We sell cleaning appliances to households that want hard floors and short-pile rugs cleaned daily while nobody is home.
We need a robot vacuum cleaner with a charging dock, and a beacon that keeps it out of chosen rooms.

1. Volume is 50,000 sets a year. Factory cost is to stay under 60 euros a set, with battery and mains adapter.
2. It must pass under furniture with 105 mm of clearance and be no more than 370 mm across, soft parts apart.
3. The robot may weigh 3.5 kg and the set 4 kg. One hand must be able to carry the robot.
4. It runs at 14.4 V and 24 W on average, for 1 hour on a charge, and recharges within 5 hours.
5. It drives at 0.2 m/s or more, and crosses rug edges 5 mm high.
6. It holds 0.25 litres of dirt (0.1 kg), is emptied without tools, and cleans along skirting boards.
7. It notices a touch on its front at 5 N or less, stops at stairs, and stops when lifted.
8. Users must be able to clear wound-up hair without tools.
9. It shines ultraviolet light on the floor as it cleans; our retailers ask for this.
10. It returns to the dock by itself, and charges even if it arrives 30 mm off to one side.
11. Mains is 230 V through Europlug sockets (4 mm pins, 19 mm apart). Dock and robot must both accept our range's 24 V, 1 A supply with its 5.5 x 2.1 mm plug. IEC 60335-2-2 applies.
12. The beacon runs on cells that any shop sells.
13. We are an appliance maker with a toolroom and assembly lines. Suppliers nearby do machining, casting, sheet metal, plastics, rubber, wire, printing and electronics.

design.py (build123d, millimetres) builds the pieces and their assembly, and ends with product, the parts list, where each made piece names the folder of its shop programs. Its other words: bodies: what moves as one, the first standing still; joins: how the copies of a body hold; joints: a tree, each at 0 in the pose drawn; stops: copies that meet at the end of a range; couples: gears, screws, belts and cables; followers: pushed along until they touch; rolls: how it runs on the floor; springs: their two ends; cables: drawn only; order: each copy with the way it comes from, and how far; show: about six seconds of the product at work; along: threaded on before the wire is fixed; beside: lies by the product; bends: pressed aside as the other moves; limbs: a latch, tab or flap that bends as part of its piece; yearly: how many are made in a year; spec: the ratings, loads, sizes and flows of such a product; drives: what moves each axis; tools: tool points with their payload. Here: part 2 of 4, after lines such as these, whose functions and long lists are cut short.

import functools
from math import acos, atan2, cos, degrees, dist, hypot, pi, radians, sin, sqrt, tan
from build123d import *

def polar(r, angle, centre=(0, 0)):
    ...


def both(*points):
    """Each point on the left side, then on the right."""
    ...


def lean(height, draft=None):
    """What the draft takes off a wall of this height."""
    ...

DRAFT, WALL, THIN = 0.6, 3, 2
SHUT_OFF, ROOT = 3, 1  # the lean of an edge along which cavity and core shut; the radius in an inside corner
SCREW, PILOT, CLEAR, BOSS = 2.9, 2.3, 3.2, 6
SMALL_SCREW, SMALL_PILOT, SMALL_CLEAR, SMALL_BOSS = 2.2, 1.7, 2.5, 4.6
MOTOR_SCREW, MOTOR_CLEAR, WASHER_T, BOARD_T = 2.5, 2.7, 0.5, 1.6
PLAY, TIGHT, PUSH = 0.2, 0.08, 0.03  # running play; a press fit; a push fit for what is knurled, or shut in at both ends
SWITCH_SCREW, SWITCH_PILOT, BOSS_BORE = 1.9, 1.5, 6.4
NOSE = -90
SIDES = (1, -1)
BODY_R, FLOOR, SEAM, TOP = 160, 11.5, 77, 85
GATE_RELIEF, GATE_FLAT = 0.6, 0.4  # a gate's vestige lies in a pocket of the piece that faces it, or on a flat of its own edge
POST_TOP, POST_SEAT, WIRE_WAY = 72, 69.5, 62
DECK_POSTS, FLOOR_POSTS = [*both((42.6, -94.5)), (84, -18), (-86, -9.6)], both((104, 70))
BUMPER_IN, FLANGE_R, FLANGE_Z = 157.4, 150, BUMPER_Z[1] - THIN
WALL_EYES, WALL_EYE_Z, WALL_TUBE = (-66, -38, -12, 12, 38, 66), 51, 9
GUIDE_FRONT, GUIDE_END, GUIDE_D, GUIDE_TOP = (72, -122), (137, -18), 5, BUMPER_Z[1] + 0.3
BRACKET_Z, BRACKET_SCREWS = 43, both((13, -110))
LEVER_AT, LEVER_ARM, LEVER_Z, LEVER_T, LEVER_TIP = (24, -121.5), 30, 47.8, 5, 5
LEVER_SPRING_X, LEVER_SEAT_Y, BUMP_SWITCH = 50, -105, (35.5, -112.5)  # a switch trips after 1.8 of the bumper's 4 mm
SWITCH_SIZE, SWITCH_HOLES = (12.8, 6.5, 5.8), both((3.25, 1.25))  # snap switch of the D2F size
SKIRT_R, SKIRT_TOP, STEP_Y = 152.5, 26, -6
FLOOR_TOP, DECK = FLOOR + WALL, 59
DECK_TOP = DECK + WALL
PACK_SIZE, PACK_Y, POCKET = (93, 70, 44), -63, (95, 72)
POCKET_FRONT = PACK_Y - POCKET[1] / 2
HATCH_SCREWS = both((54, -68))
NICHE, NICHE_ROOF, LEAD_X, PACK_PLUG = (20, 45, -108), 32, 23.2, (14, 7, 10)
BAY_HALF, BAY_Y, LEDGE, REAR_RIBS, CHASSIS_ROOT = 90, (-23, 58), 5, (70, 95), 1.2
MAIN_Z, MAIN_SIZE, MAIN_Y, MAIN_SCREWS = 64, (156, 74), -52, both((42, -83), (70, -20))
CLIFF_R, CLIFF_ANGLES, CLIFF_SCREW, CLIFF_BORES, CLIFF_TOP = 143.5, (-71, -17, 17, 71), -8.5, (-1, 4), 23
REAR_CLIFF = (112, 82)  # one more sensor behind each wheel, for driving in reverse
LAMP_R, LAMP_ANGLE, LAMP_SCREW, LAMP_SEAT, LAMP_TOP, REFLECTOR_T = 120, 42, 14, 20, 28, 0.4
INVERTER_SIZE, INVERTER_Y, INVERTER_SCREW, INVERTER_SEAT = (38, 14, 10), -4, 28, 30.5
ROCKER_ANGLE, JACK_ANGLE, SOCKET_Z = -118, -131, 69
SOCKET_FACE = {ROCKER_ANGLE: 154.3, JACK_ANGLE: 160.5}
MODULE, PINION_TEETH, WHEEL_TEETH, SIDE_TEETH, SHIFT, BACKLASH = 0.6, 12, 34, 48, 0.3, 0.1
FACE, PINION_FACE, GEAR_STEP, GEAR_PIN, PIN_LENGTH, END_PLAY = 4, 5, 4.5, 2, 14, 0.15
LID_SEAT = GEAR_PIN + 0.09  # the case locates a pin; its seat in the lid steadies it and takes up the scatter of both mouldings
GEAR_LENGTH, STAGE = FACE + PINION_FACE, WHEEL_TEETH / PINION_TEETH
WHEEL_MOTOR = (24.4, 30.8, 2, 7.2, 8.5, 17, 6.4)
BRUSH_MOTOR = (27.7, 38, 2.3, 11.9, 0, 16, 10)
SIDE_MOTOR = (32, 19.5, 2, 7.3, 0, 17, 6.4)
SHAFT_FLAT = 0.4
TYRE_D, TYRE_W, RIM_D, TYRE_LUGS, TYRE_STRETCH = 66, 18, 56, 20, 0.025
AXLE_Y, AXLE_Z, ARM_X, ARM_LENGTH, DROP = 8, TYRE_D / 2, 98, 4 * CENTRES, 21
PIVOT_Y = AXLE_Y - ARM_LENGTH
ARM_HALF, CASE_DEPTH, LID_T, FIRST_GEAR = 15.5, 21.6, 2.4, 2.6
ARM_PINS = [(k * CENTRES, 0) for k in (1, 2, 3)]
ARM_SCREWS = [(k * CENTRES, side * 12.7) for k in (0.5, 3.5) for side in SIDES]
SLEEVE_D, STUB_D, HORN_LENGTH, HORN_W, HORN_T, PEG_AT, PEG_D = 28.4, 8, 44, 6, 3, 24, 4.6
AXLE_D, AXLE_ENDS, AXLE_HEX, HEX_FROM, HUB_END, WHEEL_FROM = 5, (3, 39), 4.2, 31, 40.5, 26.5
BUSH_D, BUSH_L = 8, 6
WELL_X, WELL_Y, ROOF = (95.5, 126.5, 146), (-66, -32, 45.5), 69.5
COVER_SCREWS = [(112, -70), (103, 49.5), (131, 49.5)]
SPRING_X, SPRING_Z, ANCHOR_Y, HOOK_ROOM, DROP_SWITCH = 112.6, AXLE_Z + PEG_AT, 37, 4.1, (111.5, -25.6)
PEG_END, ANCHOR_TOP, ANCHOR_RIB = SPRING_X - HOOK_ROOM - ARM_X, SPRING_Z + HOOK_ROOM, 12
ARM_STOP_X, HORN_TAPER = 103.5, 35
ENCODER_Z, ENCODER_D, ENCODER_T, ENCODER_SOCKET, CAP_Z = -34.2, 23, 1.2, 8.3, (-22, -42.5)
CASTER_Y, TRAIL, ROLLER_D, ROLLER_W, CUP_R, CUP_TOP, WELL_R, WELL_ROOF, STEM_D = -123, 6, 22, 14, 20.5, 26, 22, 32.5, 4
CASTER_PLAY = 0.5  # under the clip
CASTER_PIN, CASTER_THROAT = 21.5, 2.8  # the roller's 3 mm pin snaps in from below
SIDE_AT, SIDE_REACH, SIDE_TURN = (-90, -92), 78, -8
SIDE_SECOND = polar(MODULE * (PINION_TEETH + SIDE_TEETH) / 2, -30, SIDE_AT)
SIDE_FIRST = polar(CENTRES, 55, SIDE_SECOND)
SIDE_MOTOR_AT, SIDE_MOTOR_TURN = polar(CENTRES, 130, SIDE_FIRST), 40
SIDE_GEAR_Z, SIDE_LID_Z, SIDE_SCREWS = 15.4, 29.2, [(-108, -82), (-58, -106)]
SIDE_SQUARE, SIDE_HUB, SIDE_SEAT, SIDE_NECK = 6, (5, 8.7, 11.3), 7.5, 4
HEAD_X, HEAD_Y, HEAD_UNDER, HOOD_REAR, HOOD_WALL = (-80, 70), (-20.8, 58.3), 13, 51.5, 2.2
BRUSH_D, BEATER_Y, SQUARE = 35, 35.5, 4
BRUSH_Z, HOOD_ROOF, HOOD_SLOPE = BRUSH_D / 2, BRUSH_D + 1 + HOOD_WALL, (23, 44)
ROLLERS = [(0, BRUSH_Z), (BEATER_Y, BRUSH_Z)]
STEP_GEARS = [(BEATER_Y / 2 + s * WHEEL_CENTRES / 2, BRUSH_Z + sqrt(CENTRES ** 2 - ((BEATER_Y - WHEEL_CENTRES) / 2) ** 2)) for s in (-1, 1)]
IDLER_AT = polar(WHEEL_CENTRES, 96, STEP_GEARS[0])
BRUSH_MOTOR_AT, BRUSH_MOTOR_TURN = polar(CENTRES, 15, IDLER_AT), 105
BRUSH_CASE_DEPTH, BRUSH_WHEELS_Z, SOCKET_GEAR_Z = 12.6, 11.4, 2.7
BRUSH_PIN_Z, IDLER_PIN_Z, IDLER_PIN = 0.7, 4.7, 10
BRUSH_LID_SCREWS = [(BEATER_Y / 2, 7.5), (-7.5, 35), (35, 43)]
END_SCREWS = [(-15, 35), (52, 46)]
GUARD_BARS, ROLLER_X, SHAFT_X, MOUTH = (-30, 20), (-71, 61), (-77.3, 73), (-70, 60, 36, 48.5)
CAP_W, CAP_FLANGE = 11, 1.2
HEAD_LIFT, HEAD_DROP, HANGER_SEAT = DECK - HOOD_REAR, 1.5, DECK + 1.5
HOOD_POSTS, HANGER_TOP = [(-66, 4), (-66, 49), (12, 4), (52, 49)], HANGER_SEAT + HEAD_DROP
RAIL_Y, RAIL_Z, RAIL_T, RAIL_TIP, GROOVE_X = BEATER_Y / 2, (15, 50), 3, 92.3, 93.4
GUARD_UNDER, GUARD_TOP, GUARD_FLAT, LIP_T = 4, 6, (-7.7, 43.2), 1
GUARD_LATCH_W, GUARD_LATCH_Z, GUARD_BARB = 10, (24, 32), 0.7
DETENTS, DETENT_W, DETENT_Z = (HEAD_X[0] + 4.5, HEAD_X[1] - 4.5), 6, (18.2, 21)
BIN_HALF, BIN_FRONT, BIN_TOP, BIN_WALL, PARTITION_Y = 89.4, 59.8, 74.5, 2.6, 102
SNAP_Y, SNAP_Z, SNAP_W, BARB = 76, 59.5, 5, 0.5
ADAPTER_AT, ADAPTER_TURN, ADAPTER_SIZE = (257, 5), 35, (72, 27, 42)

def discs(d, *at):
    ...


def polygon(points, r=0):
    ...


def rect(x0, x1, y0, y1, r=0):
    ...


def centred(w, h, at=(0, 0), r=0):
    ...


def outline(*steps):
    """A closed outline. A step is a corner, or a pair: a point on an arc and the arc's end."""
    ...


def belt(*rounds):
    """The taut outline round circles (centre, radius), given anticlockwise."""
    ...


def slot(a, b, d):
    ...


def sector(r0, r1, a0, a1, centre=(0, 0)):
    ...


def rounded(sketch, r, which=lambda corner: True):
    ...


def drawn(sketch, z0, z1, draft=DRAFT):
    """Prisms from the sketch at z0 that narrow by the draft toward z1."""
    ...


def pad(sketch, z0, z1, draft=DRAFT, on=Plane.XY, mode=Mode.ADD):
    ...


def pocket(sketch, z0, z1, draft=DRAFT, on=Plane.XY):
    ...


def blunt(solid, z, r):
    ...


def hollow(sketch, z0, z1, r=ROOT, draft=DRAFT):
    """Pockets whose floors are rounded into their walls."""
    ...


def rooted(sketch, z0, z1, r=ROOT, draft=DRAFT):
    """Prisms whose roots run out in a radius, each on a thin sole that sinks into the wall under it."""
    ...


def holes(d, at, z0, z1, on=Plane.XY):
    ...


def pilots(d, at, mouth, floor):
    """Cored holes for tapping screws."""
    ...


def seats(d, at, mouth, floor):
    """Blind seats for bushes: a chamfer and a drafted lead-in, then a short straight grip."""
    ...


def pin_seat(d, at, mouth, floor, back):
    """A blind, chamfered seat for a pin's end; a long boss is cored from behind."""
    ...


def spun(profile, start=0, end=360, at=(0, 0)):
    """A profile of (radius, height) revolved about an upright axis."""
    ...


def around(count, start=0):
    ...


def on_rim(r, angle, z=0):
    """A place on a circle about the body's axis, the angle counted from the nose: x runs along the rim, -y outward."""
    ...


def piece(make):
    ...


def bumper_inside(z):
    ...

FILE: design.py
@piece
def make_adapter():
    """A wall adapter lying on its side, with a CEE 7/16 plug."""
    w, d, h = ADAPTER_SIZE
    with BuildPart() as p:
        Box(w, d, h, align=(Align.CENTER, Align.CENTER, Align.MIN))
        fillet(p.edges(), 4)
        at = (w / 2 - 17, h / 2)
        pad(Pos(*at) * polygon([(0, -17.6), (6.8, -11), (6.8, 11), (0, 17.6), (-6.8, 11), (-6.8, -11)], 2), d / 2, d / 2 + 18, 0, Plane.XZ)
        pad(discs(4, *[(at[0], at[1] + s * 9.5) for s in SIDES]), d / 2 + 18, d / 2 + 37, 0, Plane.XZ)
        pad(discs(8, (0, h / 2)), -w / 2, -w / 2 - 12, 6, Plane.YZ)
    return p.part


@piece
def make_barrel_plug():
    """5.5 x 2.1, along z."""
    with BuildPart() as p:
        add(spun([(0, 0), (2.2, 0), (3, 8), (4.2, 9), (4.2, 26), (2.75, 26), (2.75, 37), (1.05, 37), (1.05, 28), (0, 28)]))
    return p.part


# ---------------------------------------------------------------- chassis

def hull(inset=0):
    """The chassis' body, so far inside its skin: full height behind the step, a low skirt ahead of it."""
    floor, r, s = FLOOR + inset, BODY_R - inset, SKIRT_R - inset
    top = SEAM + bool(inset)
    skirt = top if inset else SKIRT_TOP
    rear = spun([(0, floor), (r - 5.5 + inset / 2, floor), (r - lean(SEAM - 18), 18 + inset / 2), (r, top), (0, top)], NOSE + 80, NOSE + 280)
    front = spun([(0, floor), (s - 4 + inset / 2, floor), (s, 16 + inset / 2), (s + lean(skirt - 16), skirt), (0, skirt)], NOSE + 180, NOSE + 540)
    behind = rect(-200, 200, STEP_Y + inset, 200)
    step = drawn(behind, top, FLOOR)[0] if inset else drawn(behind, SKIRT_TOP, top)[0] + drawn(behind, SKIRT_TOP, FLOOR)[0]
    flute = socket_wall(ROCKER_ANGLE) * drawn(rect(-13 - inset, 13 + inset, -20, inset + lean(TOP - FLOOR), THIN + inset), FLOOR - 1, TOP)[0]
    return (rear & step) + front - flute


def well(inset=0, side=1):
    """The plan of the walls round a wheel and its arm."""
    (x0, x1, x2), (y0, y1, y2) = WELL_X, WELL_Y
    i = inset
    corners = [(x0 + i, y0 + i), (x1 - i, y0 + i), (x1 - i, y1 + i), (x2 - i, y1 + i), (x2 - i, y2 - i), (x0 + i, y2 - i)]
    return polygon([(side * x, y) for x, y in corners], 4 - i / 2)


def cover_ear(at, d):
    return slot(at, (at[0], at[1] - (5 if at[1] > 0 else -5)), d)


def journals(side=1):
    """The arm's two pivot journals, with their running play."""
    x0, x1, x2 = WELL_X
    along = lambda x, d: Solid.make_cylinder(d / 2 + PLAY, THIN + 2, Plane((side * x, PIVOT_Y, AXLE_Z), z_dir=(side, 0, 0)))
    return [along(x0 - 1, SLEEVE_D), along(x1 - THIN - 1, STUB_D)]


def side_well(inset=0):
    return belt((SIDE_AT, 17.8 - inset), (SIDE_SECOND, 13.7 - inset), (SIDE_FIRST, 13.7 - inset), (SIDE_MOTOR_AT, 14 - inset))


def socket_wall(angle):
    return on_rim(SOCKET_FACE[angle], angle)


def socket_notches():
    """For the 19 x 12.7 rocker switch and the M8 socket."""
    shapes = ((ROCKER_ANGLE, polygon([(-9.5, SOCKET_Z - 6.4), (9.5, SOCKET_Z - 6.4), (9.75, TOP), (-9.75, TOP)])), (JACK_ANGLE, belt(((0, SOCKET_Z), 4.1), ((0, TOP), 4.3))))
    return [socket_wall(a) * Plane.XZ.location * drawn(shape, 2, -3, 0)[0] for a, shape in shapes]


LAMP = on_rim(LAMP_R, LAMP_ANGLE)
INVERTER, INVERTER_EARS = LAMP * Pos(0, INVERTER_Y, INVERTER_SEAT), both((INVERTER_SCREW, 0))
CLIFFS = [on_rim(CLIFF_R, a) * Rot(0, 0, 180 * (a > 0)) for a in CLIFF_ANGLES] + [Pos(s * REAR_CLIFF[0], REAR_CLIFF[1]) * Rot(0, 0, 90 + 90 * s) for s in SIDES]
CASTER_AT = (0, CASTER_Y)


def spot(place, x, y):
    return tuple((place * Pos(x, y)).position)[:2]


def ahead_of_bin(more=0):
    """All that lies ahead of the leaning face on which the cores of brush bay and bin bay shut."""
    return drawn(rect(-200, 200, -200, BAY_Y[1] + 1 + more + lean(FLOOR_TOP, SHUT_OFF)), 0, TOP, SHUT_OFF)[0]


def bin_bay(overlap=PLAY):
    return drawn(rect(-BAY_HALF, BAY_HALF, 0, 200), SEAM + 1, FLOOR_TOP)[0] - ahead_of_bin(-overlap)


def bin_mouth():
    """A lead-in on each jamb of the bin's bay, which widens upward; cavity and core shut along its edge."""
    jamb = degrees(acos(BAY_HALF / BODY_R))
    return drawn(polygon([polar(r, a) for r, a in ((100, jamb), (250, jamb), (250, 180 - jamb), (100, 180 - jamb))]), FLOOR_TOP + THIN, TOP, -SHUT_OFF)[0]


def step_bevels():
    """The corners of the step are bevelled more and more toward the top, so that the parting leans along them"""
    x, y = sqrt((BODY_R - lean(SEAM - SKIRT_TOP)) ** 2 - STEP_Y ** 2), STEP_Y
    corners = [polygon([(s * (x - 8), y - 8), (s * (x + 8), y - 8), (s * (x + 8), y + 8)]) for s in SIDES]
    return drawn(corners, SKIRT_TOP, TOP, -1.8)


def coves():
    """Radii in the upright corners where the rear wall meets the step and the jambs."""
    r, reach = 1.8, 1.75
    rim, x, y = BODY_R - WALL - reach, BAY_HALF + WALL + PLAY - lean(SEAM - FLOOR_TOP) + reach, STEP_Y + WALL + reach
    jamb = degrees(acos(x / rim))
    corners = [(polar(rim, jamb), jamb, 180, 4.4), ((rim, y), -90, 0, 2.9)]
    left = [drawn(sector(r / 2, depth, a0, a1, at), FLOOR_TOP, SEAM, 0)[0] - drawn(discs(2 * r, at), SEAM, FLOOR_TOP)[0] for at, a0, a1, depth in corners]
    return [cove & hull(WALL / 2) for one in left for cove in (one, one.mirror(Plane.YZ))]


def under_deck(inset=0):
    """Battery pocket and brush bay, which open downward."""
    w, d = POCKET
    return [rect(-w / 2 - inset, w / 2 + inset, PACK_Y - d / 2 - inset, PACK_Y + d / 2 + inset, THIN + inset),
            rect(-BAY_HALF - inset, BAY_HALF + inset, BAY_Y[0] - inset, BAY_Y[1] + 10, THIN + inset)]


def deck_outline():
    steps = [(BAY_HALF + WALL, BAY_Y[1]), (BAY_HALF + WALL, BAY_Y[0] - WALL), (POCKET[0] / 2 + WALL, BAY_Y[0] - WALL), (POCKET[0] / 2 + WALL, POCKET_FRONT - WALL)]
    plan = rounded(polygon([*steps, *[(-x, y) for x, y in steps[::-1]]]), THIN + WALL, lambda v: v.Y < 0 and (abs(v.X) > BAY_HALF or v.Y < POCKET_FRONT))
    return rounded(plan, THIN, lambda v: dist((abs(v.X), v.Y), steps[2]) < PLAY)


def niche(grow=0):
    """Room for the pack's plug, under the hatch."""
    x0, x1, y = NICHE
    return rect(x0 - grow, x1 + grow, y - grow, POCKET_FRONT + 3, 1 + max(grow, 0))


@piece
def make_chassis():
    cliff_screws = [spot(at, CLIFF_SCREW, 0) for at in CLIFFS]
    lamp_screws = [spot(LAMP, 0, s * LAMP_SCREW) for s in SIDES]
    inverter_screws = [spot(INVERTER, *at) for at in INVERTER_EARS]
    guides, covers = both(GUIDE_FRONT), both(*COVER_SCREWS)
    with BuildPart() as p:
        add(hull())
        pad([socket_wall(a) * centred(w, 4, (0, 2)) for a, w in ((ROCKER_ANGLE, 27), (JACK_ANGLE, 17))], SOCKET_Z - 10, SEAM, 0)
        add(hull(WALL), mode=Mode.SUBTRACT)
        pocket([socket_wall(a) * centred(w, 4, (0, 2 + THIN)) for a, w in ((ROCKER_ANGLE, 23), (JACK_ANGLE, 13.5))], SOCKET_Z - 8, SEAM, 0)
        add([*socket_notches(), *step_bevels()], mode=Mode.SUBTRACT)

        # Deck over battery and brushes, walls and ledges for the bin
        add(rooted(deck_outline(), FLOOR_TOP, DECK_TOP, CHASSIS_ROOT))
        add([wall & hull(WALL / 2) & drawn(centred(400, 400), 0, SEAM, 0)[0] for s in SIDES
             for wall in rooted(rect(*sorted((s * (BAY_HALF - 3), s * (BAY_HALF + WALL + 0.2))), BAY_Y[1] - 1, BODY_R), FLOOR_TOP, SEAM, CHASSIS_ROOT)])
        add([rib & hull(WALL / 2) for s in SIDES for y in REAR_RIBS for rib in rooted(rect(*sorted((s * BAY_HALF, s * BODY_R)), y - 1.1, y + 1.1), FLOOR_TOP, DECK - 4, 0.8)])
        add(coves())
        add([bin_bay(), bin_mouth()], mode=Mode.SUBTRACT)
        pad(niche(2.5), FLOOR_TOP, NICHE_ROOF + 2.5)
        hollow(under_deck()[0], FLOOR, DECK, CHASSIS_ROOT)
        pocket(niche(), FLOOR, NICHE_ROOF)
        pocket(centred(6.4, 4.4, (LEAD_X + 0.5, POCKET_FRONT + 0.6)), NICHE_ROOF, DECK)
        add(blunt(drawn(under_deck()[1], FLOOR, DECK)[0], DECK, CHASSIS_ROOT) & ahead_of_bin(PLAY), mode=Mode.SUBTRACT)
        pocket(rect(LEDGE - BAY_HALF, BAY_HALF - LEDGE, BAY_Y[1], 200), FLOOR - 1, FLOOR_TOP, 0)
        pad([rect(*sorted((s * (BAY_HALF - LEDGE), s * BAY_HALF)), BAY_Y[1] + 1 + PLAY, BIN_FRONT + lean(BIN_TOP - FLOOR_TOP)) for s in SIDES], FLOOR, FLOOR_TOP + 2.5, 0)
        pocket([rect(24, BAY_HALF - 2, -11, 37, 3), centred(12, 6.5, (LEAD_X, POCKET_FRONT + 2.1), 1)], DECK, DECK_TOP, 0)
        pocket(centred(12, 4, (LEAD_X, POCKET_FRONT + 2.4)), DECK - THIN, DECK, 0)
        pad([rect(-86, 20, y - 0.7, y + 0.7) for y in (12, 41)] + [slot((x, 12), (x + 26 * s, 41), 1.4) for x, s in ((-85, 1), (-33, -1), (-33, 1), (19, -1))], DECK_TOP, DECK_TOP + 2, 0)

        # Grooves and hanger seats for the floating brush head
        beside = lambda x0, x1, half: [rect(*sorted((s * x0, s * x1)), RAIL_Y - half, RAIL_Y + half) for s in SIDES]
        pad(beside(BAY_HALF + 1, WELL_X[0] - PLAY, 4), FLOOR_TOP, DECK_TOP)
        pad(beside(BAY_HALF + 1, WELL_X[0] + 1, 4), FLOOR_TOP, AXLE_Z)
        pocket(beside(BAY_HALF - 3, GROOVE_X, RAIL_T / 2 + 0.35), FLOOR, DECK)
        pocket(beside(BAY_HALF - 3, GROOVE_X, RAIL_T / 2 + 0.9), FLOOR, RAIL_Z[0] + 6, SHUT_OFF)  # a lead-in, which also stiffens the core
        holes(7.4, HOOD_POSTS, DECK, DECK_TOP)
        holes(12.6, HOOD_POSTS, HANGER_SEAT, DECK_TOP)

        # Wheel wells with their saddles
        add(rooted([well(0, s) for s in SIDES], FLOOR_TOP, AXLE_Z))
        pad([cover_ear(at, BOSS + 1) for at in covers], FLOOR_TOP, AXLE_Z)
        pocket([well(THIN, s) for s in SIDES], AXLE_Z, FLOOR)
        add([j for s in SIDES for j in journals(s)], mode=Mode.SUBTRACT)
        pilots(PILOT, covers, AXLE_Z, FLOOR_TOP)

        # The wheel springs' anchor posts, webbed to the wells' rear walls; a rib behind each wall takes the pull down to the floor
        anchors = both((SPRING_X, ANCHOR_Y))
        pad([rect(x - 1.5, x + 1.5, y - 8, WELL_Y[2] - THIN - 0.5) + discs(PEG_D + 1.2, (x, y)) for x, y in anchors], FLOOR, SPRING_Z - HOOK_ROOM)
        pad([rect(x - 1.5, x + 1.5, y + 4, WELL_Y[2] - 1) for x, y in anchors], FLOOR, AXLE_Z)
        add(rooted([rect(x - 1.1, x + 1.1, WELL_Y[2] - 0.8, WELL_Y[2] + ANCHOR_RIB) for x, y in anchors], FLOOR_TOP, AXLE_Z, 0.8))
        pad(discs(PEG_D, *anchors), SPRING_Z - HOOK_ROOM, ANCHOR_TOP)
        pilots(SMALL_PILOT, anchors, ANCHOR_TOP, ANCHOR_TOP - 12)

        # Caster well
        pad(discs(2 * (WELL_R + WALL), CASTER_AT) & rect(-50, 50, -200, POCKET_FRONT - 1), FLOOR_TOP, WELL_ROOF + WALL)
        hollow(discs(2 * WELL_R, CASTER_AT), FLOOR, WELL_ROOF, THIN)
        pad([discs(STEM_D + 4.5, CASTER_AT), discs(BOSS, *BRACKET_SCREWS)], WELL_ROOF + WALL, BRACKET_Z)
        holes(STEM_D + PLAY, [CASTER_AT], WELL_ROOF, BRACKET_Z)
        pilots(PILOT, BRACKET_SCREWS, BRACKET_Z, WELL_ROOF + 1.5)

        # Gear well of the side brush, greased
        pad([side_well(), *[slot(at, SIDE_SECOND, SMALL_BOSS + 1) for at in SIDE_SCREWS]], FLOOR_TOP, SIDE_LID_Z)
        pocket(side_well(THIN), SIDE_LID_Z, FLOOR_TOP)
        pad(discs(12, SIDE_AT), FLOOR_TOP, SIDE_GEAR_Z - END_PLAY, 0)
        for k, at in enumerate((SIDE_SECOND, SIDE_FIRST)):
            pad(discs(5, at), FLOOR_TOP, SIDE_GEAR_Z + k * GEAR_STEP - 0.5 - END_PLAY)
            pin_seat(GEAR_PIN - PUSH, at, SIDE_GEAR_Z + k * GEAR_STEP - 0.5 - END_PLAY, SIDE_PIN_Z[k], FLOOR)
        pad(discs(3.6, SIDE_MOTOR_AT), FLOOR_TOP, SIDE_LID_Z + THIN - SIDE_MOTOR[3] - 0.4)  # keeps the pinion on its flat
        holes(SIDE_JOURNAL + PLAY, [SIDE_AT], FLOOR, SIDE_GEAR_Z)
        pilots(SMALL_PILOT, SIDE_SCREWS, SIDE_LID_Z, FLOOR_TOP)

        # Hatch ears, cliff sensors, lamp and inverter
        pad(discs(13, *HATCH_SCREWS) - under_deck(1)[0], FLOOR_TOP, FLOOR_TOP + THIN, 0)
        pad(discs(BOSS, *HATCH_SCREWS), FLOOR_TOP, 23)
        pocket([slot((x, y), (x * 0.8, y), 9.4) for x, y in HATCH_SCREWS], FLOOR, FLOOR_TOP, 0)
        pilots(PILOT, HATCH_SCREWS, FLOOR_TOP, 23)
        pocket([at * cliff_snout(PLAY / 2) for at in CLIFFS], FLOOR, FLOOR_TOP + 3, 0)
        pad(discs(SMALL_BOSS, *cliff_screws), FLOOR_TOP, CLIFF_TOP - THIN)
        pilots(SMALL_PILOT, cliff_screws, CLIFF_TOP - THIN, FLOOR + 1.2)
        pocket([LAMP * centred(9, 12, (x, 0), 1) for x in (-11, 0, 11)], FLOOR, FLOOR_TOP, 0)
        pad([LAMP * centred(1.6, 10, (s * 23.9, 0)) for s in SIDES], FLOOR_TOP, FLOOR_TOP + 3, 0)
        pad([LAMP * centred(4, 1.6, (s * 20.5, t * 6.9)) for s in SIDES for t in SIDES], FLOOR_TOP, FLOOR_TOP + 3, 0)
        pad(discs(SMALL_BOSS, *lamp_screws), FLOOR_TOP, LAMP_SEAT)
        pilots(SMALL_PILOT, lamp_screws, LAMP_SEAT, FLOOR + 1)
        pad(discs(SMALL_BOSS, *inverter_screws), FLOOR_TOP, INVERTER_SEAT)
        pilots(SMALL_PILOT, inverter_screws, INVERTER_SEAT, INVERTER_SEAT - 8)

        # Posts for board, bumper and top
        pad(discs(BOSS, *MAIN_SCREWS), DECK_TOP, MAIN_Z, 0)
        pilots(SMALL_PILOT, MAIN_SCREWS, MAIN_Z, DECK)
        pad(discs(11.6, *guides), FLOOR_TOP, FLANGE_Z)
        pad(discs(GUIDE_D, *guides), FLANGE_Z, GUIDE_TOP, 0)
        pocket(discs(7.4, *guides), FLOOR, FLANGE_Z - 4)
        pilots(SMALL_PILOT, guides, GUIDE_TOP, FLANGE_Z - 4)
        # The top's screws go in from below, through hollow posts
        for at, foot, wall in ((DECK_POSTS, DECK, 1.6), (FLOOR_POSTS, FLOOR, 2.2)):
            bore = BOSS_BORE + 2 * lean(POST_SEAT - foot)
            pad(discs(bore + 2 * wall, *at), foot + WALL, POST_TOP + 1)
            pocket(discs(bore, *at), foot - THIN, POST_SEAT)
            holes(CLEAR, at, POST_SEAT, POST_TOP)
            holes(BOSS + 2 * PLAY, at, POST_TOP, POST_TOP + 1)
    return p.part


@piece
def make_battery_hatch():
    w, d = POCKET
    with BuildPart() as p:
        pad([centred(w - 0.6, d - 0.6, (0, PACK_Y), THIN), niche(-0.3), *[slot((x, y), (x * 0.8, y), 9) for x, y in HATCH_SCREWS]], FLOOR, FLOOR_TOP, 0)
        holes(CLEAR, HATCH_SCREWS, FLOOR, FLOOR_TOP)
        pocket([slot((-14, y), (14, y), 2) for y in (-82, -76, -70)], FLOOR, FLOOR_TOP, 0)
    return p.part


@piece
def make_battery():
    """Twelve sub-C cells standing four by three in a shrink sleeve."""
    w, d, h = PACK_SIZE
    with BuildPart() as p:
        pad(centred(w, d, r=11.5), 0, h, 0)
        fillet(p.edges().filter_by(Plane.XY), 1.5)
    return p.part


@piece
def make_pack_plug():
    """A plug mated with its in-line socket, along x."""
    w, d, h = PACK_PLUG
    with BuildPart() as p:
        pad(centred(w, d, r=0.5), 0, h, 0)
        pad(centred(6, 3), h, h + 1.5, 0)
    return p.part


def cliff_snout(grow=0):
    return slot((CLIFF_BORES[0], 0), (CLIFF_BORES[1], 0), 6.6 + 2 * grow)


@piece
def make_cliff_housing():
    with BuildPart() as p:
        pad(slot((CLIFF_SCREW, 0), (CLIFF_BORES[1] + 0.4, 0), 7.2), CLIFF_TOP - THIN, CLIFF_TOP, 0)
        pad(cliff_snout(), CLIFF_TOP - THIN, FLOOR + 0.3)
        pocket(discs(4, *[(x, 0) for x in CLIFF_BORES]), CLIFF_TOP, FLOOR)
        holes(SMALL_CLEAR, [(CLIFF_SCREW, 0)], CLIFF_TOP - THIN, CLIFF_TOP)
    return p.part


REFLECTOR_L, REFLECTOR_HALF, REFLECTOR_EDGE, REFLECTOR_BEND = 43, 8, 17.5, 0.8


@piece
def make_reflector():
    """A hat section along x, its flanges on z = 0."""
    t, h, half, edge = REFLECTOR_T, LAMP_TOP - LAMP_SEAT, REFLECTOR_HALF, REFLECTOR_EDGE
    with BuildSketch() as section:
        add(polygon([(-edge, 0), (-half, 0), (-half, h), (half, h), (half, 0), (edge, 0), (edge, t), (half + t, t), (half + t, h + t), (-half - t, h + t), (-half - t, t), (-edge, t)]))
        for x, y, r in ((half, 0, t), (half + t, t, 0), (half, h, 0), (half + t, h + t, t)):
            fillet([v for v in section.vertices() if dist((abs(v.X), v.Y), (x, y)) < 1e-4], REFLECTOR_BEND + r)
    with BuildPart() as p:
        pad(section.sketch, -REFLECTOR_L / 2, REFLECTOR_L / 2, 0, Plane.YZ)
        holes(SMALL_CLEAR, [(0, s * LAMP_SCREW) for s in SIDES], 0, t)
    return p.part


@piece
def make_lamp():
    """A cold-cathode tube between two end holders."""
    with BuildPart() as p:
        pad([centred(5, 12, (s * 20.5, 0), 1) for s in SIDES], 0, LAMP_TOP - FLOOR_TOP, 0)
        pad(discs(5, (0, 7)), -20, 20, 0, Plane.YZ)
    return p.part


@piece
def make_lamp_inverter():
    """A potted unit that bridges the reflector. Each ear is recessed for its post, whose top is z = 0"""
    (w, d, h), recess = INVERTER_SIZE, 1
    with BuildPart() as p:
        pad(centred(w, d, r=1), -recess, h - recess, 0)
        pad(slot(*INVERTER_EARS, 7.5), -recess, THIN, 0)
        holes(SMALL_BOSS + PLAY, INVERTER_EARS, -recess, 0)
        holes(SMALL_CLEAR, INVERTER_EARS, 0, THIN)
    return p.part


# ---------------------------------------------------------------- bumper levers

LEVER_TIP_AT = (LEVER_AT[0] + LEVER_ARM, -sqrt((bumper_inside(LEVER_Z + LEVER_T / 2) - LEVER_TIP / 2) ** 2 - (LEVER_AT[0] + LEVER_ARM) ** 2))
LEVER_BACK, BRACKET_TOP = LEVER_AT[1] + 2, BRACKET_Z + THIN
LEVER_POST_TOP = LEVER_Z + LEVER_T / 2 + 0.3


def bump_switch(side):
    return Pos(side * BUMP_SWITCH[0], BUMP_SWITCH[1], BRACKET_TOP + SWITCH_SIZE[2] / 2) * Rot(0, 90 - 90 * side, 0)


def switch_seat(at, top, under, side=1):
    """A peg and a screw boss for a snap switch that lies on a plate."""
    peg, screw = [(at[0] + side * x, at[1] + y) for x, y in SWITCH_HOLES]
    pad(discs(SWITCH_SCREW, peg), top, top + 3, 0)
    pad(discs(SMALL_BOSS, screw), under, under - 6)
    pilots(SWITCH_PILOT, [screw], top, under - 6)


@piece
def make_bumper_bracket():
    pivots = both(LEVER_AT)
    with BuildPart() as p:
        pad(rect(-58, 58, LEVER_AT[1] - 5, LEVER_SEAT_Y + THIN, 2) - slot(CASTER_AT, (0, -140), 12), BRACKET_Z, BRACKET_TOP, 0)
        holes(CLEAR, BRACKET_SCREWS, BRACKET_Z, BRACKET_TOP)
        pad(discs(7.5, *pivots), BRACKET_TOP, LEVER_Z - LEVER_T / 2, 0)
        pad(discs(5, *pivots), BRACKET_TOP, LEVER_POST_TOP)
        pilots(SMALL_PILOT, pivots, LEVER_POST_TOP, BRACKET_Z)
        for s in SIDES:
            x = s * LEVER_SPRING_X
            pad(rect(x - 4.4, x + 4.4, LEVER_SEAT_Y - 5, LEVER_SEAT_Y + THIN) - rect(x - 2.9, x + 2.9, LEVER_SEAT_Y - 6, LEVER_SEAT_Y), BRACKET_TOP, LEVER_Z + 3.2)
            switch_seat((s * BUMP_SWITCH[0], BUMP_SWITCH[1]), BRACKET_TOP, BRACKET_Z, s)
    return p.part


@piece
def make_bumper_lever():
    tip = (LEVER_ARM, LEVER_TIP_AT[1] - LEVER_AT[1])
    with BuildPart() as p:
        pad([discs(8.6), slot((0, 0), (LEVER_ARM + 1, 0), 4), slot((LEVER_ARM, 0), tip, 3.6), discs(LEVER_TIP, tip)], -LEVER_T / 2, LEVER_T / 2, 0)
        pad(centred(3, 6, (LEVER_SPRING_X - LEVER_AT[0], 2), 0.8), -1, 1, 0)
        holes(5 + PLAY, [(0, 0)], -LEVER_T, LEVER_T)
    return p.part


def leaf_outline():
    root, face, (x, y), t = -5.6, -SWITCH_SIZE[1] / 2, (7.5, -6.5), 0.15
    return polygon([(root, face + 4), (root + t, face + 4), (root + t, face - 1.15 + t), (x, y + t), (x, y), (root, face - 1.15)])


@piece
def make_snap_switch():
    w, d, h = SWITCH_SIZE
    with BuildPart() as p:
        pad(centred(w, d), -h / 2, h / 2, 0)
        pad([centred(0.9, 3.5, (x, d / 2 + 1.25)) for x in (-5.08, 0, 5.08)], -0.3, 0.3, 0)
        holes(2, SWITCH_HOLES, -h, h)
        pocket(leaf_outline(), -2, 2, 0)
    return p.part


@piece
def make_switch_leaf():
    with BuildPart() as p:
        pad(leaf_outline(), -2, 2, 0)
    return p.part


@piece
def make_wall_housing():
    """Two tubes keep a wall sensor's emitter from its phototransistor; the board lies on z = 0."""
    with BuildPart() as p:
        pad(rect(CLIFF_SCREW - 3, CLIFF_BORES[1] + 3.7, -4.5, 4.5, 2), 0, -THIN, 0)
        pad(cliff_snout(), -THIN, -WALL_TUBE)
        pad(discs(SMALL_BOSS, (CLIFF_SCREW, 0)), -THIN, -7)
        pocket(discs(4, *[(x, 0) for x in CLIFF_BORES]), 0, -WALL_TUBE)
        pocket([centred(2.6, 5.2, (x, 0), 1) for x in CLIFF_BORES], 0, -0.8, 0)  # room for the solder joints
        pilots(SMALL_PILOT, [(CLIFF_SCREW, 0)], 0, -7)
    return p.part


# ---------------------------------------------------------------- gears and motors

@functools.cache
def teeth(count, shift):
    """Involute teeth, the first on +x."""
    pitch, angle = MODULE * count / 2, radians(20)
    base, tip, root = pitch * cos(angle), pitch + MODULE * (1 + shift), pitch - MODULE * (1.25 - shift)
    roll = lambda r: tan(acos(base / r)) - acos(base / r)
    half = lambda r: degrees((MODULE * (pi / 2 + 2 * shift * tan(angle)) - BACKLASH / 2) / (2 * pitch) + roll(pitch) - roll(r))
    start = max(base, root + 0.1)
    middle = start + 0.45 * (tip - start)
    steps = []
    for k in range(count):
        at = lambda r, way, r_flank=None: polar(r, k * 360 / count + way * half(r_flank or r))
        steps += [at(root, -1, start), at(start, -1), (at(middle, -1), at(tip, -1)), at(tip, 1), (at(middle, 1), at(start, 1)), at(root, 1, start)]
    return outline(*steps)


def meshed(at, count, turn, other_at, other_count):
    """The turn at which another gear's teeth fall into this one's gaps."""
    line = degrees(atan2(other_at[1] - at[1], other_at[0] - at[0]))
    return line + 180 + 180 / other_count - (turn - line) * count / other_count


def train(places, last=WHEEL_TEETH, turn=0):
    """The turns along a row of stepped gears, from the motor's pinion to the last wheel, which stands at turn."""
    turns = [turn]
    for k in range(len(places) - 1, 0, -1):
        turns.insert(0, meshed(places[k], last if len(turns) == 1 else WHEEL_TEETH, turns[0], places[k - 1], PINION_TEETH))
    return turns


def flatted(d, fit=0):
    return discs(d + fit) & rect(-d, d / 2 - SHAFT_FLAT + fit / 2, -d, d)


def gear_wheel(count, z, hub):
    """A toothed wheel whose web is cored from below."""
    pad(teeth(count, -SHIFT), z, z + FACE, 0)
    pocket(discs(MODULE * (count - 7)) - discs(hub), z, z + FACE - THIN, 0)


def pinion(shaft):
    with BuildPart() as p:
        pad(teeth(PINION_TEETH, SHIFT), 0, PINION_FACE, 0)
        pocket(flatted(shaft, -PUSH), 0, PINION_FACE, 0)
    return p.part


@piece
def make_pinion():
    return pinion(WHEEL_MOTOR[2])


@piece
def make_brush_pinion():
    return pinion(BRUSH_MOTOR[2])


@piece
def make_stepped_gear():
    with BuildPart() as p:
        gear_wheel(WHEEL_TEETH, 0, 5.6)
        pad(teeth(PINION_TEETH, SHIFT), FACE, GEAR_LENGTH, 0)
        holes(GEAR_PIN + PLAY, [(0, 0)], 0, GEAR_LENGTH)
    return p.part


@piece
def make_idler():
    with BuildPart() as p:
        gear_wheel(WHEEL_TEETH, 0, 5.6)
        holes(GEAR_PIN + PLAY, [(0, 0)], 0, FACE)
    return p.part


AXLE_GEAR_Z = FIRST_GEAR + 3 * GEAR_STEP


@piece
def make_axle_gear():
    length = CASE_DEPTH - END_PLAY - AXLE_GEAR_Z
    with BuildPart() as p:
        gear_wheel(WHEEL_TEETH, 0, 9.4)
        pad(discs(9), FACE, length, 0)
        holes(AXLE_D - TIGHT, [(0, 0)], 0, length)
    return p.part


@piece
def make_socket_gear():
    """It turns in the case's wall and lid, and takes a roller's square shaft in a flared socket that lets the roller tilt out."""
    with BuildPart() as p:
        gear_wheel(WHEEL_TEETH, SOCKET_GEAR_Z, 12)
        pad(discs(9), SOCKET_GEAR_Z, -2, 0.6)
        pad(discs(4), SOCKET_GEAR_Z + FACE, BRUSH_CASE_DEPTH + THIN)
        pocket(centred(SQUARE + 0.9, SQUARE + 0.9), -2, SHAFT_X[1] - HEAD_X[1] + 0.5, 4)
    return p.part

SIDE_JOURNAL, SIDE_PIN_Z = 9, (12.4, 16.2)


@piece
def make_side_gear():
    with BuildPart() as p:
        gear_wheel(SIDE_TEETH, SIDE_GEAR_Z, 12)
        pad(discs(SIDE_JOURNAL), SIDE_GEAR_Z, SIDE_HUB[2])
        pad(centred(SIDE_SQUARE, SIDE_SQUARE, r=0.5), SIDE_HUB[2], SIDE_HUB[1])
        pad(discs(5.2), SIDE_GEAR_Z + FACE, SIDE_LID_Z + THIN)
        # A stud, ramped both ways, on which the brush's soft hub snaps
        r = SIDE_NECK / 2
        add(spun([(0, SIDE_HUB[1] + 0.5), (r, SIDE_HUB[1] + 0.5), (r, SIDE_SEAT), (r + BARB, SIDE_SEAT - 0.4), (r + BARB, SIDE_SEAT - 0.8), (r - 0.4, SIDE_SEAT - 2), (0, SIDE_SEAT - 2)]))
        pilots(PILOT, [(0, 0)], SIDE_LID_Z + THIN, SIDE_GEAR_Z)
    return p.part


def motor_holes(size, turn=90, at=(0, 0)):
    return [polar(s * size[5] / 2, turn, at) for s in SIDES]


def motor_seat(size, z0, z1, turn=90, at=(0, 0)):
    holes(size[6] + 0.15, [at], z0, z1)
    holes(MOTOR_CLEAR, motor_holes(size, turn, at), z0, z1)


def motor_tabs(size):
    return [(s * (size[0] / 2 - 3.2), 0) for s in SIDES]


def stator(size):
    """The can of a brushed motor: face on z = 0, tapped holes on y, terminals on x."""
    d, length, shaft = size[:3]
    with BuildPart() as p:
        pad(discs(d), 0, -length, 0)
        chamfer(p.edges().group_by(Axis.Z)[-1], 0.6)
        pad(discs(size[6]), 1.5, -length - 2, 0)
        pad([centred(0.4, 2, at) for at in motor_tabs(size)], -length, -length - 3 - 1.4 * bool(size[4]), 0)
        holes(d * 0.65, [(0, 0)], -4.5, 4 - length)
        holes(shaft + 0.06, [(0, 0)], 2, -length - 2)
        holes(MOTOR_SCREW, motor_holes(size), 0, -4)
    return p.part


def rotor(size):
    d, length, shaft, out, tail = size[:5]
    with BuildPart() as p:
        pad(discs(shaft), -length - (tail or 1.8), out - PINION_FACE, 0)
        pad(flatted(shaft), out - PINION_FACE, out, 0)
        pad(discs(d * 0.65 - 0.8), -4.6, 4.1 - length, 0)
    return p.part


# ---------------------------------------------------------------- wheel modules

def arm_outline(inset=0):
    return slot((0, 0), (ARM_LENGTH, 0), 2 * (ARM_HALF - inset))


ARM_PIN_Z = (0.7, 4.6, 8.8)


@piece
def make_left_gear_case():
    axle = (ARM_LENGTH, 0)
    with BuildPart() as p:
        pad(arm_outline(), CASE_DEPTH, 0)
        pocket(arm_outline(THIN), CASE_DEPTH, THIN)
        pad(discs(SLEEVE_D), 0, -4)
        pocket(discs(WHEEL_MOTOR[0] + 0.3), -4, 0)
        motor_seat(WHEEL_MOTOR, 0, THIN)
        for k, at in enumerate(ARM_PINS):
            pad(discs(5, at), THIN, FIRST_GEAR + k * GEAR_STEP - END_PLAY)
            pin_seat(GEAR_PIN - PUSH, at, FIRST_GEAR + k * GEAR_STEP - END_PLAY, ARM_PIN_Z[k], 0)
        pad(discs(BUSH_D + 3.6, axle), THIN, AXLE_ENDS[0] + BUSH_L)
        seats(BUSH_D - TIGHT, [axle], AXLE_ENDS[0] + BUSH_L, AXLE_ENDS[0] - END_PLAY)
        pad(discs(SMALL_BOSS, *ARM_SCREWS), THIN, CASE_DEPTH)
        pilots(SMALL_PILOT, ARM_SCREWS, CASE_DEPTH, CASE_DEPTH - 8)
        # The horn carries the spring's peg and works the drop switch
        w = HORN_W / 2
        pad([polygon([(-2.2 * w, ARM_HALF - 2.5), (2.2 * w, ARM_HALF - 1.5), (w, HORN_TAPER), (-w, HORN_TAPER)]) - arm_outline(1), slot((0, HORN_TAPER - w), (0, HORN_LENGTH - w), HORN_W)], CASE_DEPTH, CASE_DEPTH - HORN_T, 0)
        pad(discs(PEG_D, (0, PEG_AT)), CASE_DEPTH - HORN_T, PEG_END)
        pilots(SMALL_PILOT, [(0, PEG_AT)], PEG_END, PEG_END + 8)
    return p.part


@piece
def make_right_gear_case():
    return mirror(make_left_gear_case(), Plane.XZ)


@piece
def make_gear_lid():
    axle, face = (ARM_LENGTH, 0), CASE_DEPTH + LID_T
    thrust = WELL_X[1] - THIN - ARM_X - 0.5
    with BuildPart() as p:
        pad(arm_outline(), CASE_DEPTH, face, 0)
        pad([discs(2 * (ARM_HALF - THIN - 0.15), at) - discs(2 * (ARM_HALF - THIN - 1.5), at) & centred(12, 40, (at[0] + s * 9, 0)) for at, s in (((0, 0), -1), (axle, 1))], CASE_DEPTH, CASE_DEPTH - 1, 0)
        for k, at in enumerate(ARM_PINS):
            pad(discs(5, at), CASE_DEPTH, FIRST_GEAR + k * GEAR_STEP + GEAR_LENGTH + END_PLAY)
            pin_seat(LID_SEAT, at, FIRST_GEAR + k * GEAR_STEP + GEAR_LENGTH + END_PLAY, ARM_PIN_Z[k] + PIN_LENGTH + 0.3, face)
        pad(discs(STUB_D + 4), face, thrust, 0)
        pad(discs(STUB_D), thrust, thrust + 3, 0)
        pocket(discs(4.4), thrust + 3, face - 0.4)
        pad(discs(3.6), CASE_DEPTH, WHEEL_MOTOR[3] + 0.4)  # keeps the pinion on its flat
        pad(discs(BUSH_D + 4, axle), face, CASE_DEPTH + BUSH_L + 1.4)
        seats(BUSH_D - TIGHT, [axle], CASE_DEPTH, CASE_DEPTH + BUSH_L)
        holes(AXLE_D + 0.8, [axle], CASE_DEPTH, HUB_END)
        holes(SMALL_CLEAR, ARM_SCREWS, CASE_DEPTH, face)
    return p.part


def hexagon(across):
    return polygon([polar(across / sqrt(3), 60 * k) for k in range(6)])


CLIP_GROOVE, CLIP_T, AXLE_TAP, AXLE_DRILL = 3.2, 0.6, 5, 2.05


@piece
def make_axle():
    z0, z1 = AXLE_ENDS
    r = AXLE_D / 2
    with BuildPart() as p:
        add(spun([(0, z0), (r - 0.4, z0), (r, z0 + 0.4), (r, HEX_FROM), (0, HEX_FROM)]))
        pad(hexagon(AXLE_HEX), HEX_FROM, z1, 0)
        add(spun([(0, z1), (MOTOR_SCREW / 2, z1), (MOTOR_SCREW / 2, z1 - AXLE_TAP), (AXLE_DRILL / 2, z1 - AXLE_TAP), (AXLE_DRILL / 2, z1 - AXLE_TAP - 1.2), (0, z1 - AXLE_TAP - 1.8)]), mode=Mode.SUBTRACT)
    return p.part


def bush(bore, outside, length):
    with BuildPart() as p:
        pad(discs(outside), 0, length, 0)
        chamfer(p.edges().filter_by(GeomType.CIRCLE), 0.3)
        holes(bore + 0.05, [(0, 0)], 0, length)
    return p.part


def rim_keys(grow=0):
    return [turn * centred(2.4 + grow, 3 + grow, (RIM_D / 2, 0)) for turn in around(6, 30)]


@piece
def make_wheel():
    middle = TYRE_W / 2
    web, inside = HEX_FROM - WHEEL_FROM + 3, discs(RIM_D - 5.6)
    with BuildPart() as p:
        for end in (0, TYRE_W):
            pad(rounded(discs(RIM_D + 0.1) - rim_keys(), 0.3, lambda v: hypot(v.X, v.Y) < RIM_D / 2 - 0.5), middle, end)
        hollow(inside, 0, web)
        hollow(rounded(inside - discs(8.8) - [turn * rect(0, RIM_D, -0.7, 0.7) for turn in around(6)], 1.2), TYRE_W, web + THIN)
        pocket(inside, TYRE_W, HUB_END - WHEEL_FROM)
        add(rooted(discs(9), web, HEX_FROM - WHEEL_FROM + 0.3, draft=0))
        pocket(hexagon(AXLE_HEX + 0.1), HEX_FROM - WHEEL_FROM + 0.3, AXLE_ENDS[1] - WHEEL_FROM)
        holes(MOTOR_CLEAR, [(0, 0)], 0, TYRE_W)
    return p.part


@piece
def make_tyre():
    r, pitch = TYRE_D / 2, 360 / TYRE_LUGS
    with BuildPart() as p:
        pad((discs(TYRE_D - 4.4) - discs(RIM_D * (1 - TYRE_STRETCH))) + rim_keys(-0.2), 0, TYRE_W, 0)
        for row, end in enumerate((0, TYRE_W)):
            lug = sector(r - 2.6, r, -0.3 * pitch, 0.3 * pitch)
            pad([turn * lug for turn in around(TYRE_LUGS, row * pitch / 2)], TYRE_W / 2, end, 0)
    return p.part


@piece
def make_encoder_cap():
    mouth, end = CAP_Z
    with BuildPart() as p:
        pad(discs(WHEEL_MOTOR[0] + 3), mouth, end)
        hollow(discs(WHEEL_MOTOR[0] + 0.1), mouth, end + 1.5, 0.8)
        pocket(centred(9, 3.6, (0, ENCODER_SOCKET), 1.5), end, end + 1.5, 0)
    return p.part


def tube(outside, bore, length):
    with BuildPart() as p:
        pad(discs(outside) - discs(bore), 0, length, 0)
    return p.part


HORN_X = ARM_X + CASE_DEPTH - HORN_T / 2
COVER_UNDER = ROOF - THIN


@piece
def make_left_wheel_cover():
    slot_end = PIVOT_Y + (ROOF - AXLE_Z) * tan(radians(DROP)) + HORN_W / 2 / cos(radians(DROP))
    with BuildPart() as p:
        pad(well(), AXLE_Z, ROOF)
        pad([cover_ear(at, 7.5) for at in COVER_SCREWS], AXLE_Z, AXLE_Z + WALL, 0)
        hollow(well(THIN), AXLE_Z, COVER_UNDER)
        add(journals(), mode=Mode.SUBTRACT)
        holes(CLEAR, COVER_SCREWS, AXLE_Z, AXLE_Z + WALL)
        pocket(rect(HORN_X - 2.3, HORN_X + 2.3, PIVOT_Y - HORN_W / 2 - 1, slot_end), COVER_UNDER, ROOF, 0)
        pad([centred(7, 2, (ARM_STOP_X, AXLE_Y)), centred(2, 8, (ARM_STOP_X, AXLE_Y))], COVER_UNDER, AXLE_Z + ARM_HALF)
        switch_seat(DROP_SWITCH, ROOF, COVER_UNDER)
        pad(discs(10.4, GUIDE_END), ROOF, FLANGE_Z)
        pocket(discs(6.4, GUIDE_END), COVER_UNDER, FLANGE_Z - 4, 0)
        pad(discs(GUIDE_D, GUIDE_END), FLANGE_Z, GUIDE_TOP, 0)
        pilots(SMALL_PILOT, [GUIDE_END], GUIDE_TOP, FLANGE_Z - 4)
    return p.part


@piece
def make_right_wheel_cover():
    return mirror(make_left_wheel_cover(), Plane.YZ)


# ---------------------------------------------------------------- caster

CASTER_Z, CLIP_Z = ROLLER_D / 2, BRACKET_Z + CASTER_PLAY
STEM_FROM, STEM_TO = CUP_TOP - THIN, CLIP_Z + 2.3


def roller_pocket(grow=0):
    return centred(ROLLER_W + 1 + 2 * grow, ROLLER_D + 2 + 2 * grow, (0, TRAIL), 2 + grow)


def caster_pin_holes():
    return [Solid.make_cylinder(1.5 + PUSH / 2, 4, Plane((s * 6.5, TRAIL, CASTER_Z), z_dir=(s, 0, 0))) for s in SIDES]


@piece
def make_caster_cup():
    bowl = lambda i: spun([(0, 7 + i), (CUP_R - 5.5 - i / 2, 7 + i), (CUP_R - 0.2 - i, 14 + i / 2), (CUP_R - i, CUP_TOP), (0, CUP_TOP)])
    with BuildPart() as p:
        add(bowl(0))
        add(bowl(1.8) - rooted(roller_pocket(2.4), 8.8, CUP_TOP)[0], mode=Mode.SUBTRACT)
        hollow(roller_pocket(), 7, STEM_FROM)
        pad(discs(STEM_D + 4.5), CUP_TOP, WELL_ROOF)
        holes(STEM_D - TIGHT, [(0, 0)], STEM_FROM, WELL_ROOF)
        add(caster_pin_holes(), mode=Mode.SUBTRACT)
        # The pin's seats open downward between sprung fingers, so that the roller pulls out by hand
        beside = lambda x0, x1, y0, y1: [rect(*sorted((s * x0, s * x1)), TRAIL + y0, TRAIL + y1) for s in SIDES]
        pocket(beside(7, 10.9, -CASTER_THROAT / 2, CASTER_THROAT / 2), 6, CASTER_Z, 0)
        pocket([*beside(7, 10.9, -0.5, 0.5), *beside(7, 10.9, 3.2, 4.2), *beside(7, 10.9, -4.2, -3.2)], 6, 18, 0)
        pocket(beside(9.8, 10.9, -4.2, 4.2), 6, 10, 0)
        # A rib from the cup's wall stops each end of the pin
        add([rib & bowl(1) for rib in drawn(beside(CASTER_PIN / 2 + 0.25, CUP_R, -1, 1), 8.4, 14)])
    return p.part


@piece
def make_caster_roller():
    r, w = ROLLER_D / 2, ROLLER_W / 2
    with BuildPart() as p:
        add(spun(outline((1.6, -w), (3.4, -w), (3.6, -1), (r - 2.6, -1), (r - 2.45, -w + 1), (r - 1.2, -w + 1), ((r, 0), (r - 1.2, w - 1)),
                         (r - 2.45, w - 1), (r - 2.6, 1), (3.6, 1), (3.4, w), (1.6, w))))
    return p.part


STEM_PROFILE = [(0, STEM_FROM - 1.3), (3.1, STEM_FROM - 1.3), (3.4, STEM_FROM - 1), (3.4, STEM_FROM), (STEM_D / 2, STEM_FROM), (STEM_D / 2, STEM_TO - 0.4), (STEM_D / 2 - 0.4, STEM_TO), (0, STEM_TO)]


@piece
def make_caster_stem():
    with BuildPart() as p:
        add(spun(STEM_PROFILE))
        pocket(discs(2 * STEM_D) - discs(CLIP_GROOVE), CLIP_Z, CLIP_Z + CLIP_T + 0.05, 0)
    return p.part


# ---------------------------------------------------------------- side brush

@piece
def make_side_drive_lid():
    with BuildPart() as p:
        pad([side_well(), *[slot(at, SIDE_SECOND, 6.5) for at in SIDE_SCREWS]], SIDE_LID_Z, SIDE_LID_Z + THIN, 0)
        for k, at in enumerate((SIDE_SECOND, SIDE_FIRST)):
            pad(discs(5, at), SIDE_LID_Z, SIDE_GEAR_Z - 0.5 + k * GEAR_STEP + GEAR_LENGTH + END_PLAY)
            pin_seat(GEAR_PIN + 0.05, at, SIDE_GEAR_Z - 0.5 + k * GEAR_STEP + GEAR_LENGTH + END_PLAY, SIDE_PIN_Z[k] + PIN_LENGTH + 0.3, SIDE_LID_Z + THIN)
        pad(discs(8.6, SIDE_AT), SIDE_LID_Z, SIDE_GEAR_Z + FACE + END_PLAY)
        pocket(discs(5.2 + PLAY, SIDE_AT), SIDE_GEAR_Z + FACE, SIDE_LID_Z + THIN)
        motor_seat(SIDE_MOTOR, SIDE_LID_Z, SIDE_LID_Z + THIN, SIDE_MOTOR_TURN, SIDE_MOTOR_AT)
        holes(SMALL_CLEAR, SIDE_SCREWS, SIDE_LID_Z, SIDE_LID_Z + THIN)
    return p.part


@piece
def make_side_brush():
    """A hub with four soft arms, each with a fan of three tufts."""
    under, socket, top = SIDE_HUB
    rod = lambda a, b, r: Solid.make_cylinder(r, (Vector(b) - Vector(a)).length, Plane(a, z_dir=Vector(b) - Vector(a)))
    with BuildPart() as p:
        add(spun([(0, under), (8, under), (11, under + 2.5), (11, top - 0.3), (0, top - 0.3)]))
        add([turn * rod((8, 0, 8.3), (27, 0, 5.6), 2.2) for turn in around(4)])
        add([turn * rod((24, 1.1 * k, 6), (SIDE_REACH, 4.5 * k, 0.5), 0.5) for turn in around(4) for k in (-1, 0, 1)])
        pocket(centred(SIDE_SQUARE + 0.1, SIDE_SQUARE + 0.1), socket, top, 0)
        holes(SIDE_NECK + 0.1, [(0, 0)], under, top)
        holes(6.2, [(0, 0)], under, SIDE_SEAT)
    return p.part


# ---------------------------------------------------------------- brush head

def hood_section(inset=0):
    """Across the rollers: x is the robot's y, y the height."""
    (y0, y1), i = HEAD_Y, inset
    r, low = -y0 - 0.15 - i, HEAD_UNDER - bool(i)
    centre = (0, HOOD_ROOF - i - r)
    return outline((y0 + i, low), (y1 - i, low), (y1 - i - 0.5, HOOD_REAR - i), (HOOD_SLOPE[1] + i / 3, HOOD_REAR - i), (HOOD_SLOPE[0] + i / 3, HOOD_ROOF - i), (0, HOOD_ROOF - i),
                   (polar(r, 134, centre), polar(r, 178.5, centre)))


def hood_rear_ports():
    """The mouth, and the windows of the guard's latches."""
    x0, x1, z0, z1 = MOUTH
    ports = [rect(x0, x1, z0, z1, 2), *[rect(x - GUARD_LATCH_W / 2 - 1, x + GUARD_LATCH_W / 2 + 1, *GUARD_LATCH_Z) for x in GUARD_BARS]]
    return [Plane.XZ.location * port for port in drawn(ports, -HEAD_Y[1] - 1, 3.2 - HEAD_Y[1], 0)]


def hood_end_holes(side):
    """Two screw holes, and the notch for one of the guard's detents."""
    end, notch = HEAD_X[side > 0], rect(HEAD_Y[0] - 1, HEAD_Y[0] + 3.5, *DETENT_Z)
    return [Plane.YZ.location * hole for hole in drawn(discs(SMALL_PILOT, *END_SCREWS), end, end - side * 6.5, 0) + drawn(notch, end, DETENTS[side > 0] - side * (DETENT_W / 2 + 0.5))]


@piece
def make_hood():
    (x0, x1), (front, rear) = HEAD_X, END_SCREWS
    with BuildPart() as p:
        pad(hood_section(), x0, x1, 0, Plane.YZ)
        for end, way in ((x0, 1), (x1, -1)):
            pad(slot(front, (front[0], front[1] - 5), SMALL_BOSS), end, end + 8 * way, 0, Plane.YZ)
        for z, at in ((HOOD_ROOF, HOOD_POSTS[::2]), (HOOD_REAR, HOOD_POSTS[1::2])):
            pad(discs(SMALL_BOSS + 0.4, *at), z - 1.5, HANGER_TOP)
            pilots(SMALL_PILOT, at, HANGER_TOP, HANGER_TOP - 10)
        pad(hood_section(HOOD_WALL), x0, x1, 0, Plane.YZ, Mode.SUBTRACT)
        for end, way in ((x0, 1), (x1, -1)):
            pad(slot(rear, (rear[0], HOOD_REAR), SMALL_BOSS) & rect(0, 100, 0, HOOD_REAR - 1), end, end + 8 * way, 0, Plane.YZ)
        add([*hood_rear_ports(), *hood_end_holes(1), *hood_end_holes(-1)], mode=Mode.SUBTRACT)
    return p.part


def guard_top():
    """The guard's upper face, from front to rear."""
    (y0, y1), (a, b) = HEAD_Y, GUARD_FLAT
    return [(y0, HEAD_UNDER), (y0 + 2.6, HEAD_UNDER), (a, GUARD_TOP), (b, GUARD_TOP), (y1 - 2.7, HEAD_UNDER), (y1 - 0.1, HEAD_UNDER)]


def head_end():
    (y0, y1), top = HEAD_Y, HOOD_REAR - 0.5
    return rounded(polygon([*guard_top(), (y1 - 0.5, top), (12, top), (0, HOOD_ROOF + 1), (y0 + 0.3, HOOD_ROOF + 1)]), 2, lambda v: v.Y > HOOD_ROOF)


def rail():
    """A rib at each end of the head; it tapers upward like its groove."""
    (z0, z1), half = RAIL_Z, RAIL_T / 2
    return polygon([(RAIL_Y - half, z0), (RAIL_Y + half, z0), (RAIL_Y + half - lean(z1 - z0), z1), (RAIL_Y - half + lean(z1 - z0), z1)], 0.8)


def brush_tub(inset=0):
    r = 13.2 - inset
    return belt((ROLLERS[0], r), (ROLLERS[1], r), (BRUSH_MOTOR_AT, r + 0.4), (IDLER_AT, r))


@piece
def make_brush_gear_case():
    with BuildPart() as p:
        pad(head_end() + brush_tub(), 0, THIN, 0)
        pad([brush_tub(), discs(SMALL_BOSS + 0.6, *BRUSH_LID_SCREWS)], THIN, BRUSH_CASE_DEPTH, 1)
        hollow(brush_tub(1.9), BRUSH_CASE_DEPTH, THIN, 0.9, 1)
        pad(discs(SMALL_BOSS + 0.2, *BRUSH_LID_SCREWS), THIN, BRUSH_CASE_DEPTH)
        pilots(SMALL_PILOT, BRUSH_LID_SCREWS, BRUSH_CASE_DEPTH, THIN)
        pad(discs(5, *STEP_GEARS), THIN, BRUSH_WHEELS_Z - GEAR_LENGTH - END_PLAY, 0)
        pad(discs(5, IDLER_AT), THIN, BRUSH_WHEELS_Z - FACE - END_PLAY)
        for at in STEP_GEARS:
            pin_seat(GEAR_PIN - PUSH, at, BRUSH_WHEELS_Z - GEAR_LENGTH - END_PLAY, BRUSH_PIN_Z, 0)
        pin_seat(GEAR_PIN - PUSH, IDLER_AT, BRUSH_WHEELS_Z - FACE - END_PLAY, IDLER_PIN_Z, 0)
        pad(discs(12, *ROLLERS), THIN, SOCKET_GEAR_Z - END_PLAY, 0)
        holes(9 + PLAY, ROLLERS, 0, SOCKET_GEAR_Z)
        motor_seat(BRUSH_MOTOR, 0, THIN, BRUSH_MOTOR_TURN, BRUSH_MOTOR_AT)
        holes(SMALL_CLEAR, END_SCREWS, 0, THIN)
    return p.part


@piece
def make_brush_gear_lid():
    face, pins = BRUSH_CASE_DEPTH + THIN, [*STEP_GEARS, IDLER_AT]
    with BuildPart() as p:
        pad([brush_tub(0.1), discs(SMALL_BOSS + 1.4, *BRUSH_LID_SCREWS)], BRUSH_CASE_DEPTH, face, 0)
        pad(discs(5, *pins), BRUSH_CASE_DEPTH, BRUSH_WHEELS_Z + END_PLAY, 0)
        pad(discs(5, *pins), face, face + 1.4, 0)
        pad(discs(7.4, *ROLLERS), face, face + THIN, 0)
        add(rooted(rail(), face, RAIL_TIP - HEAD_X[1], RAIL_T / 4))
        for at in pins:
            pin_seat(LID_SEAT, at, BRUSH_WHEELS_Z + END_PLAY, BRUSH_PIN_Z + PIN_LENGTH + 0.3, face + 1.4)
        holes(4 + PLAY, ROLLERS, BRUSH_CASE_DEPTH, face + END_PLAY)
        holes(2.6, ROLLERS, face, face + END_PLAY + GATE_RELIEF)  # for the vestige of a gear's gate
        holes(SMALL_CLEAR, BRUSH_LID_SCREWS, BRUSH_CASE_DEPTH, face)
    return p.part


ROLLER_BUSH = (4, 7, 4)


@piece
def make_end_plate():
    """Its z points into the hood; its slots open toward the guard."""
    with BuildPart() as p:
        pad(head_end(), 0, -THIN, 0)
        add(rooted(rail(), -THIN, -RAIL_TIP - HEAD_X[0], RAIL_T / 4))
        pocket([slot(at, (at[0], 0), CAP_W + PLAY) for at in ROLLERS], 0, -THIN, 0)
        holes(SMALL_CLEAR, END_SCREWS, 0, -THIN)
    return p.part


@piece
def make_roller_cap():
    """It holds a roller's bush and stands on the guard; with the guard off it drops out with its roller."""
    bore, outside, length = ROLLER_BUSH
    standing = lambda w: slot((0, 0), (0, -BRUSH_Z), w) & rect(-w, w, GUARD_TOP + PLAY / 2 - BRUSH_Z, w)
    with BuildPart() as p:
        pad(standing(CAP_W + 4), 0, CAP_FLANGE, 0)
        pad(standing(CAP_W), 0, -THIN, 0)
        pad(discs(CAP_W - 0.6), -THIN, CAP_FLANGE - length - 1.6, 0)
        seats(outside - TIGHT, [(0, 0)], CAP_FLANGE, CAP_FLANGE - length)
    return p.part


@piece
def make_roller_shaft():
    with BuildPart() as p:
        pad(centred(SQUARE, SQUARE), *SHAFT_X, 0)
    return p.part


@piece
def make_roller_journal():
    """It caps a shaft's idle end, with a flange against hair."""
    end, face = SHAFT_X[0], HEAD_X[0] + CAP_FLANGE
    with BuildPart() as p:
        add(spun([(0, face - 3.6), (1.6, face - 3.6), (1.92, face - 3), (1.92, face + PLAY), (8, face + PLAY), (8, end + 0.3), (4.4, end + 0.3), (4.3, ROLLER_X[0]), (0, ROLLER_X[0])]))
        pocket(centred(SQUARE + 0.1, SQUARE + 0.1), ROLLER_X[0], end)
    return p.part
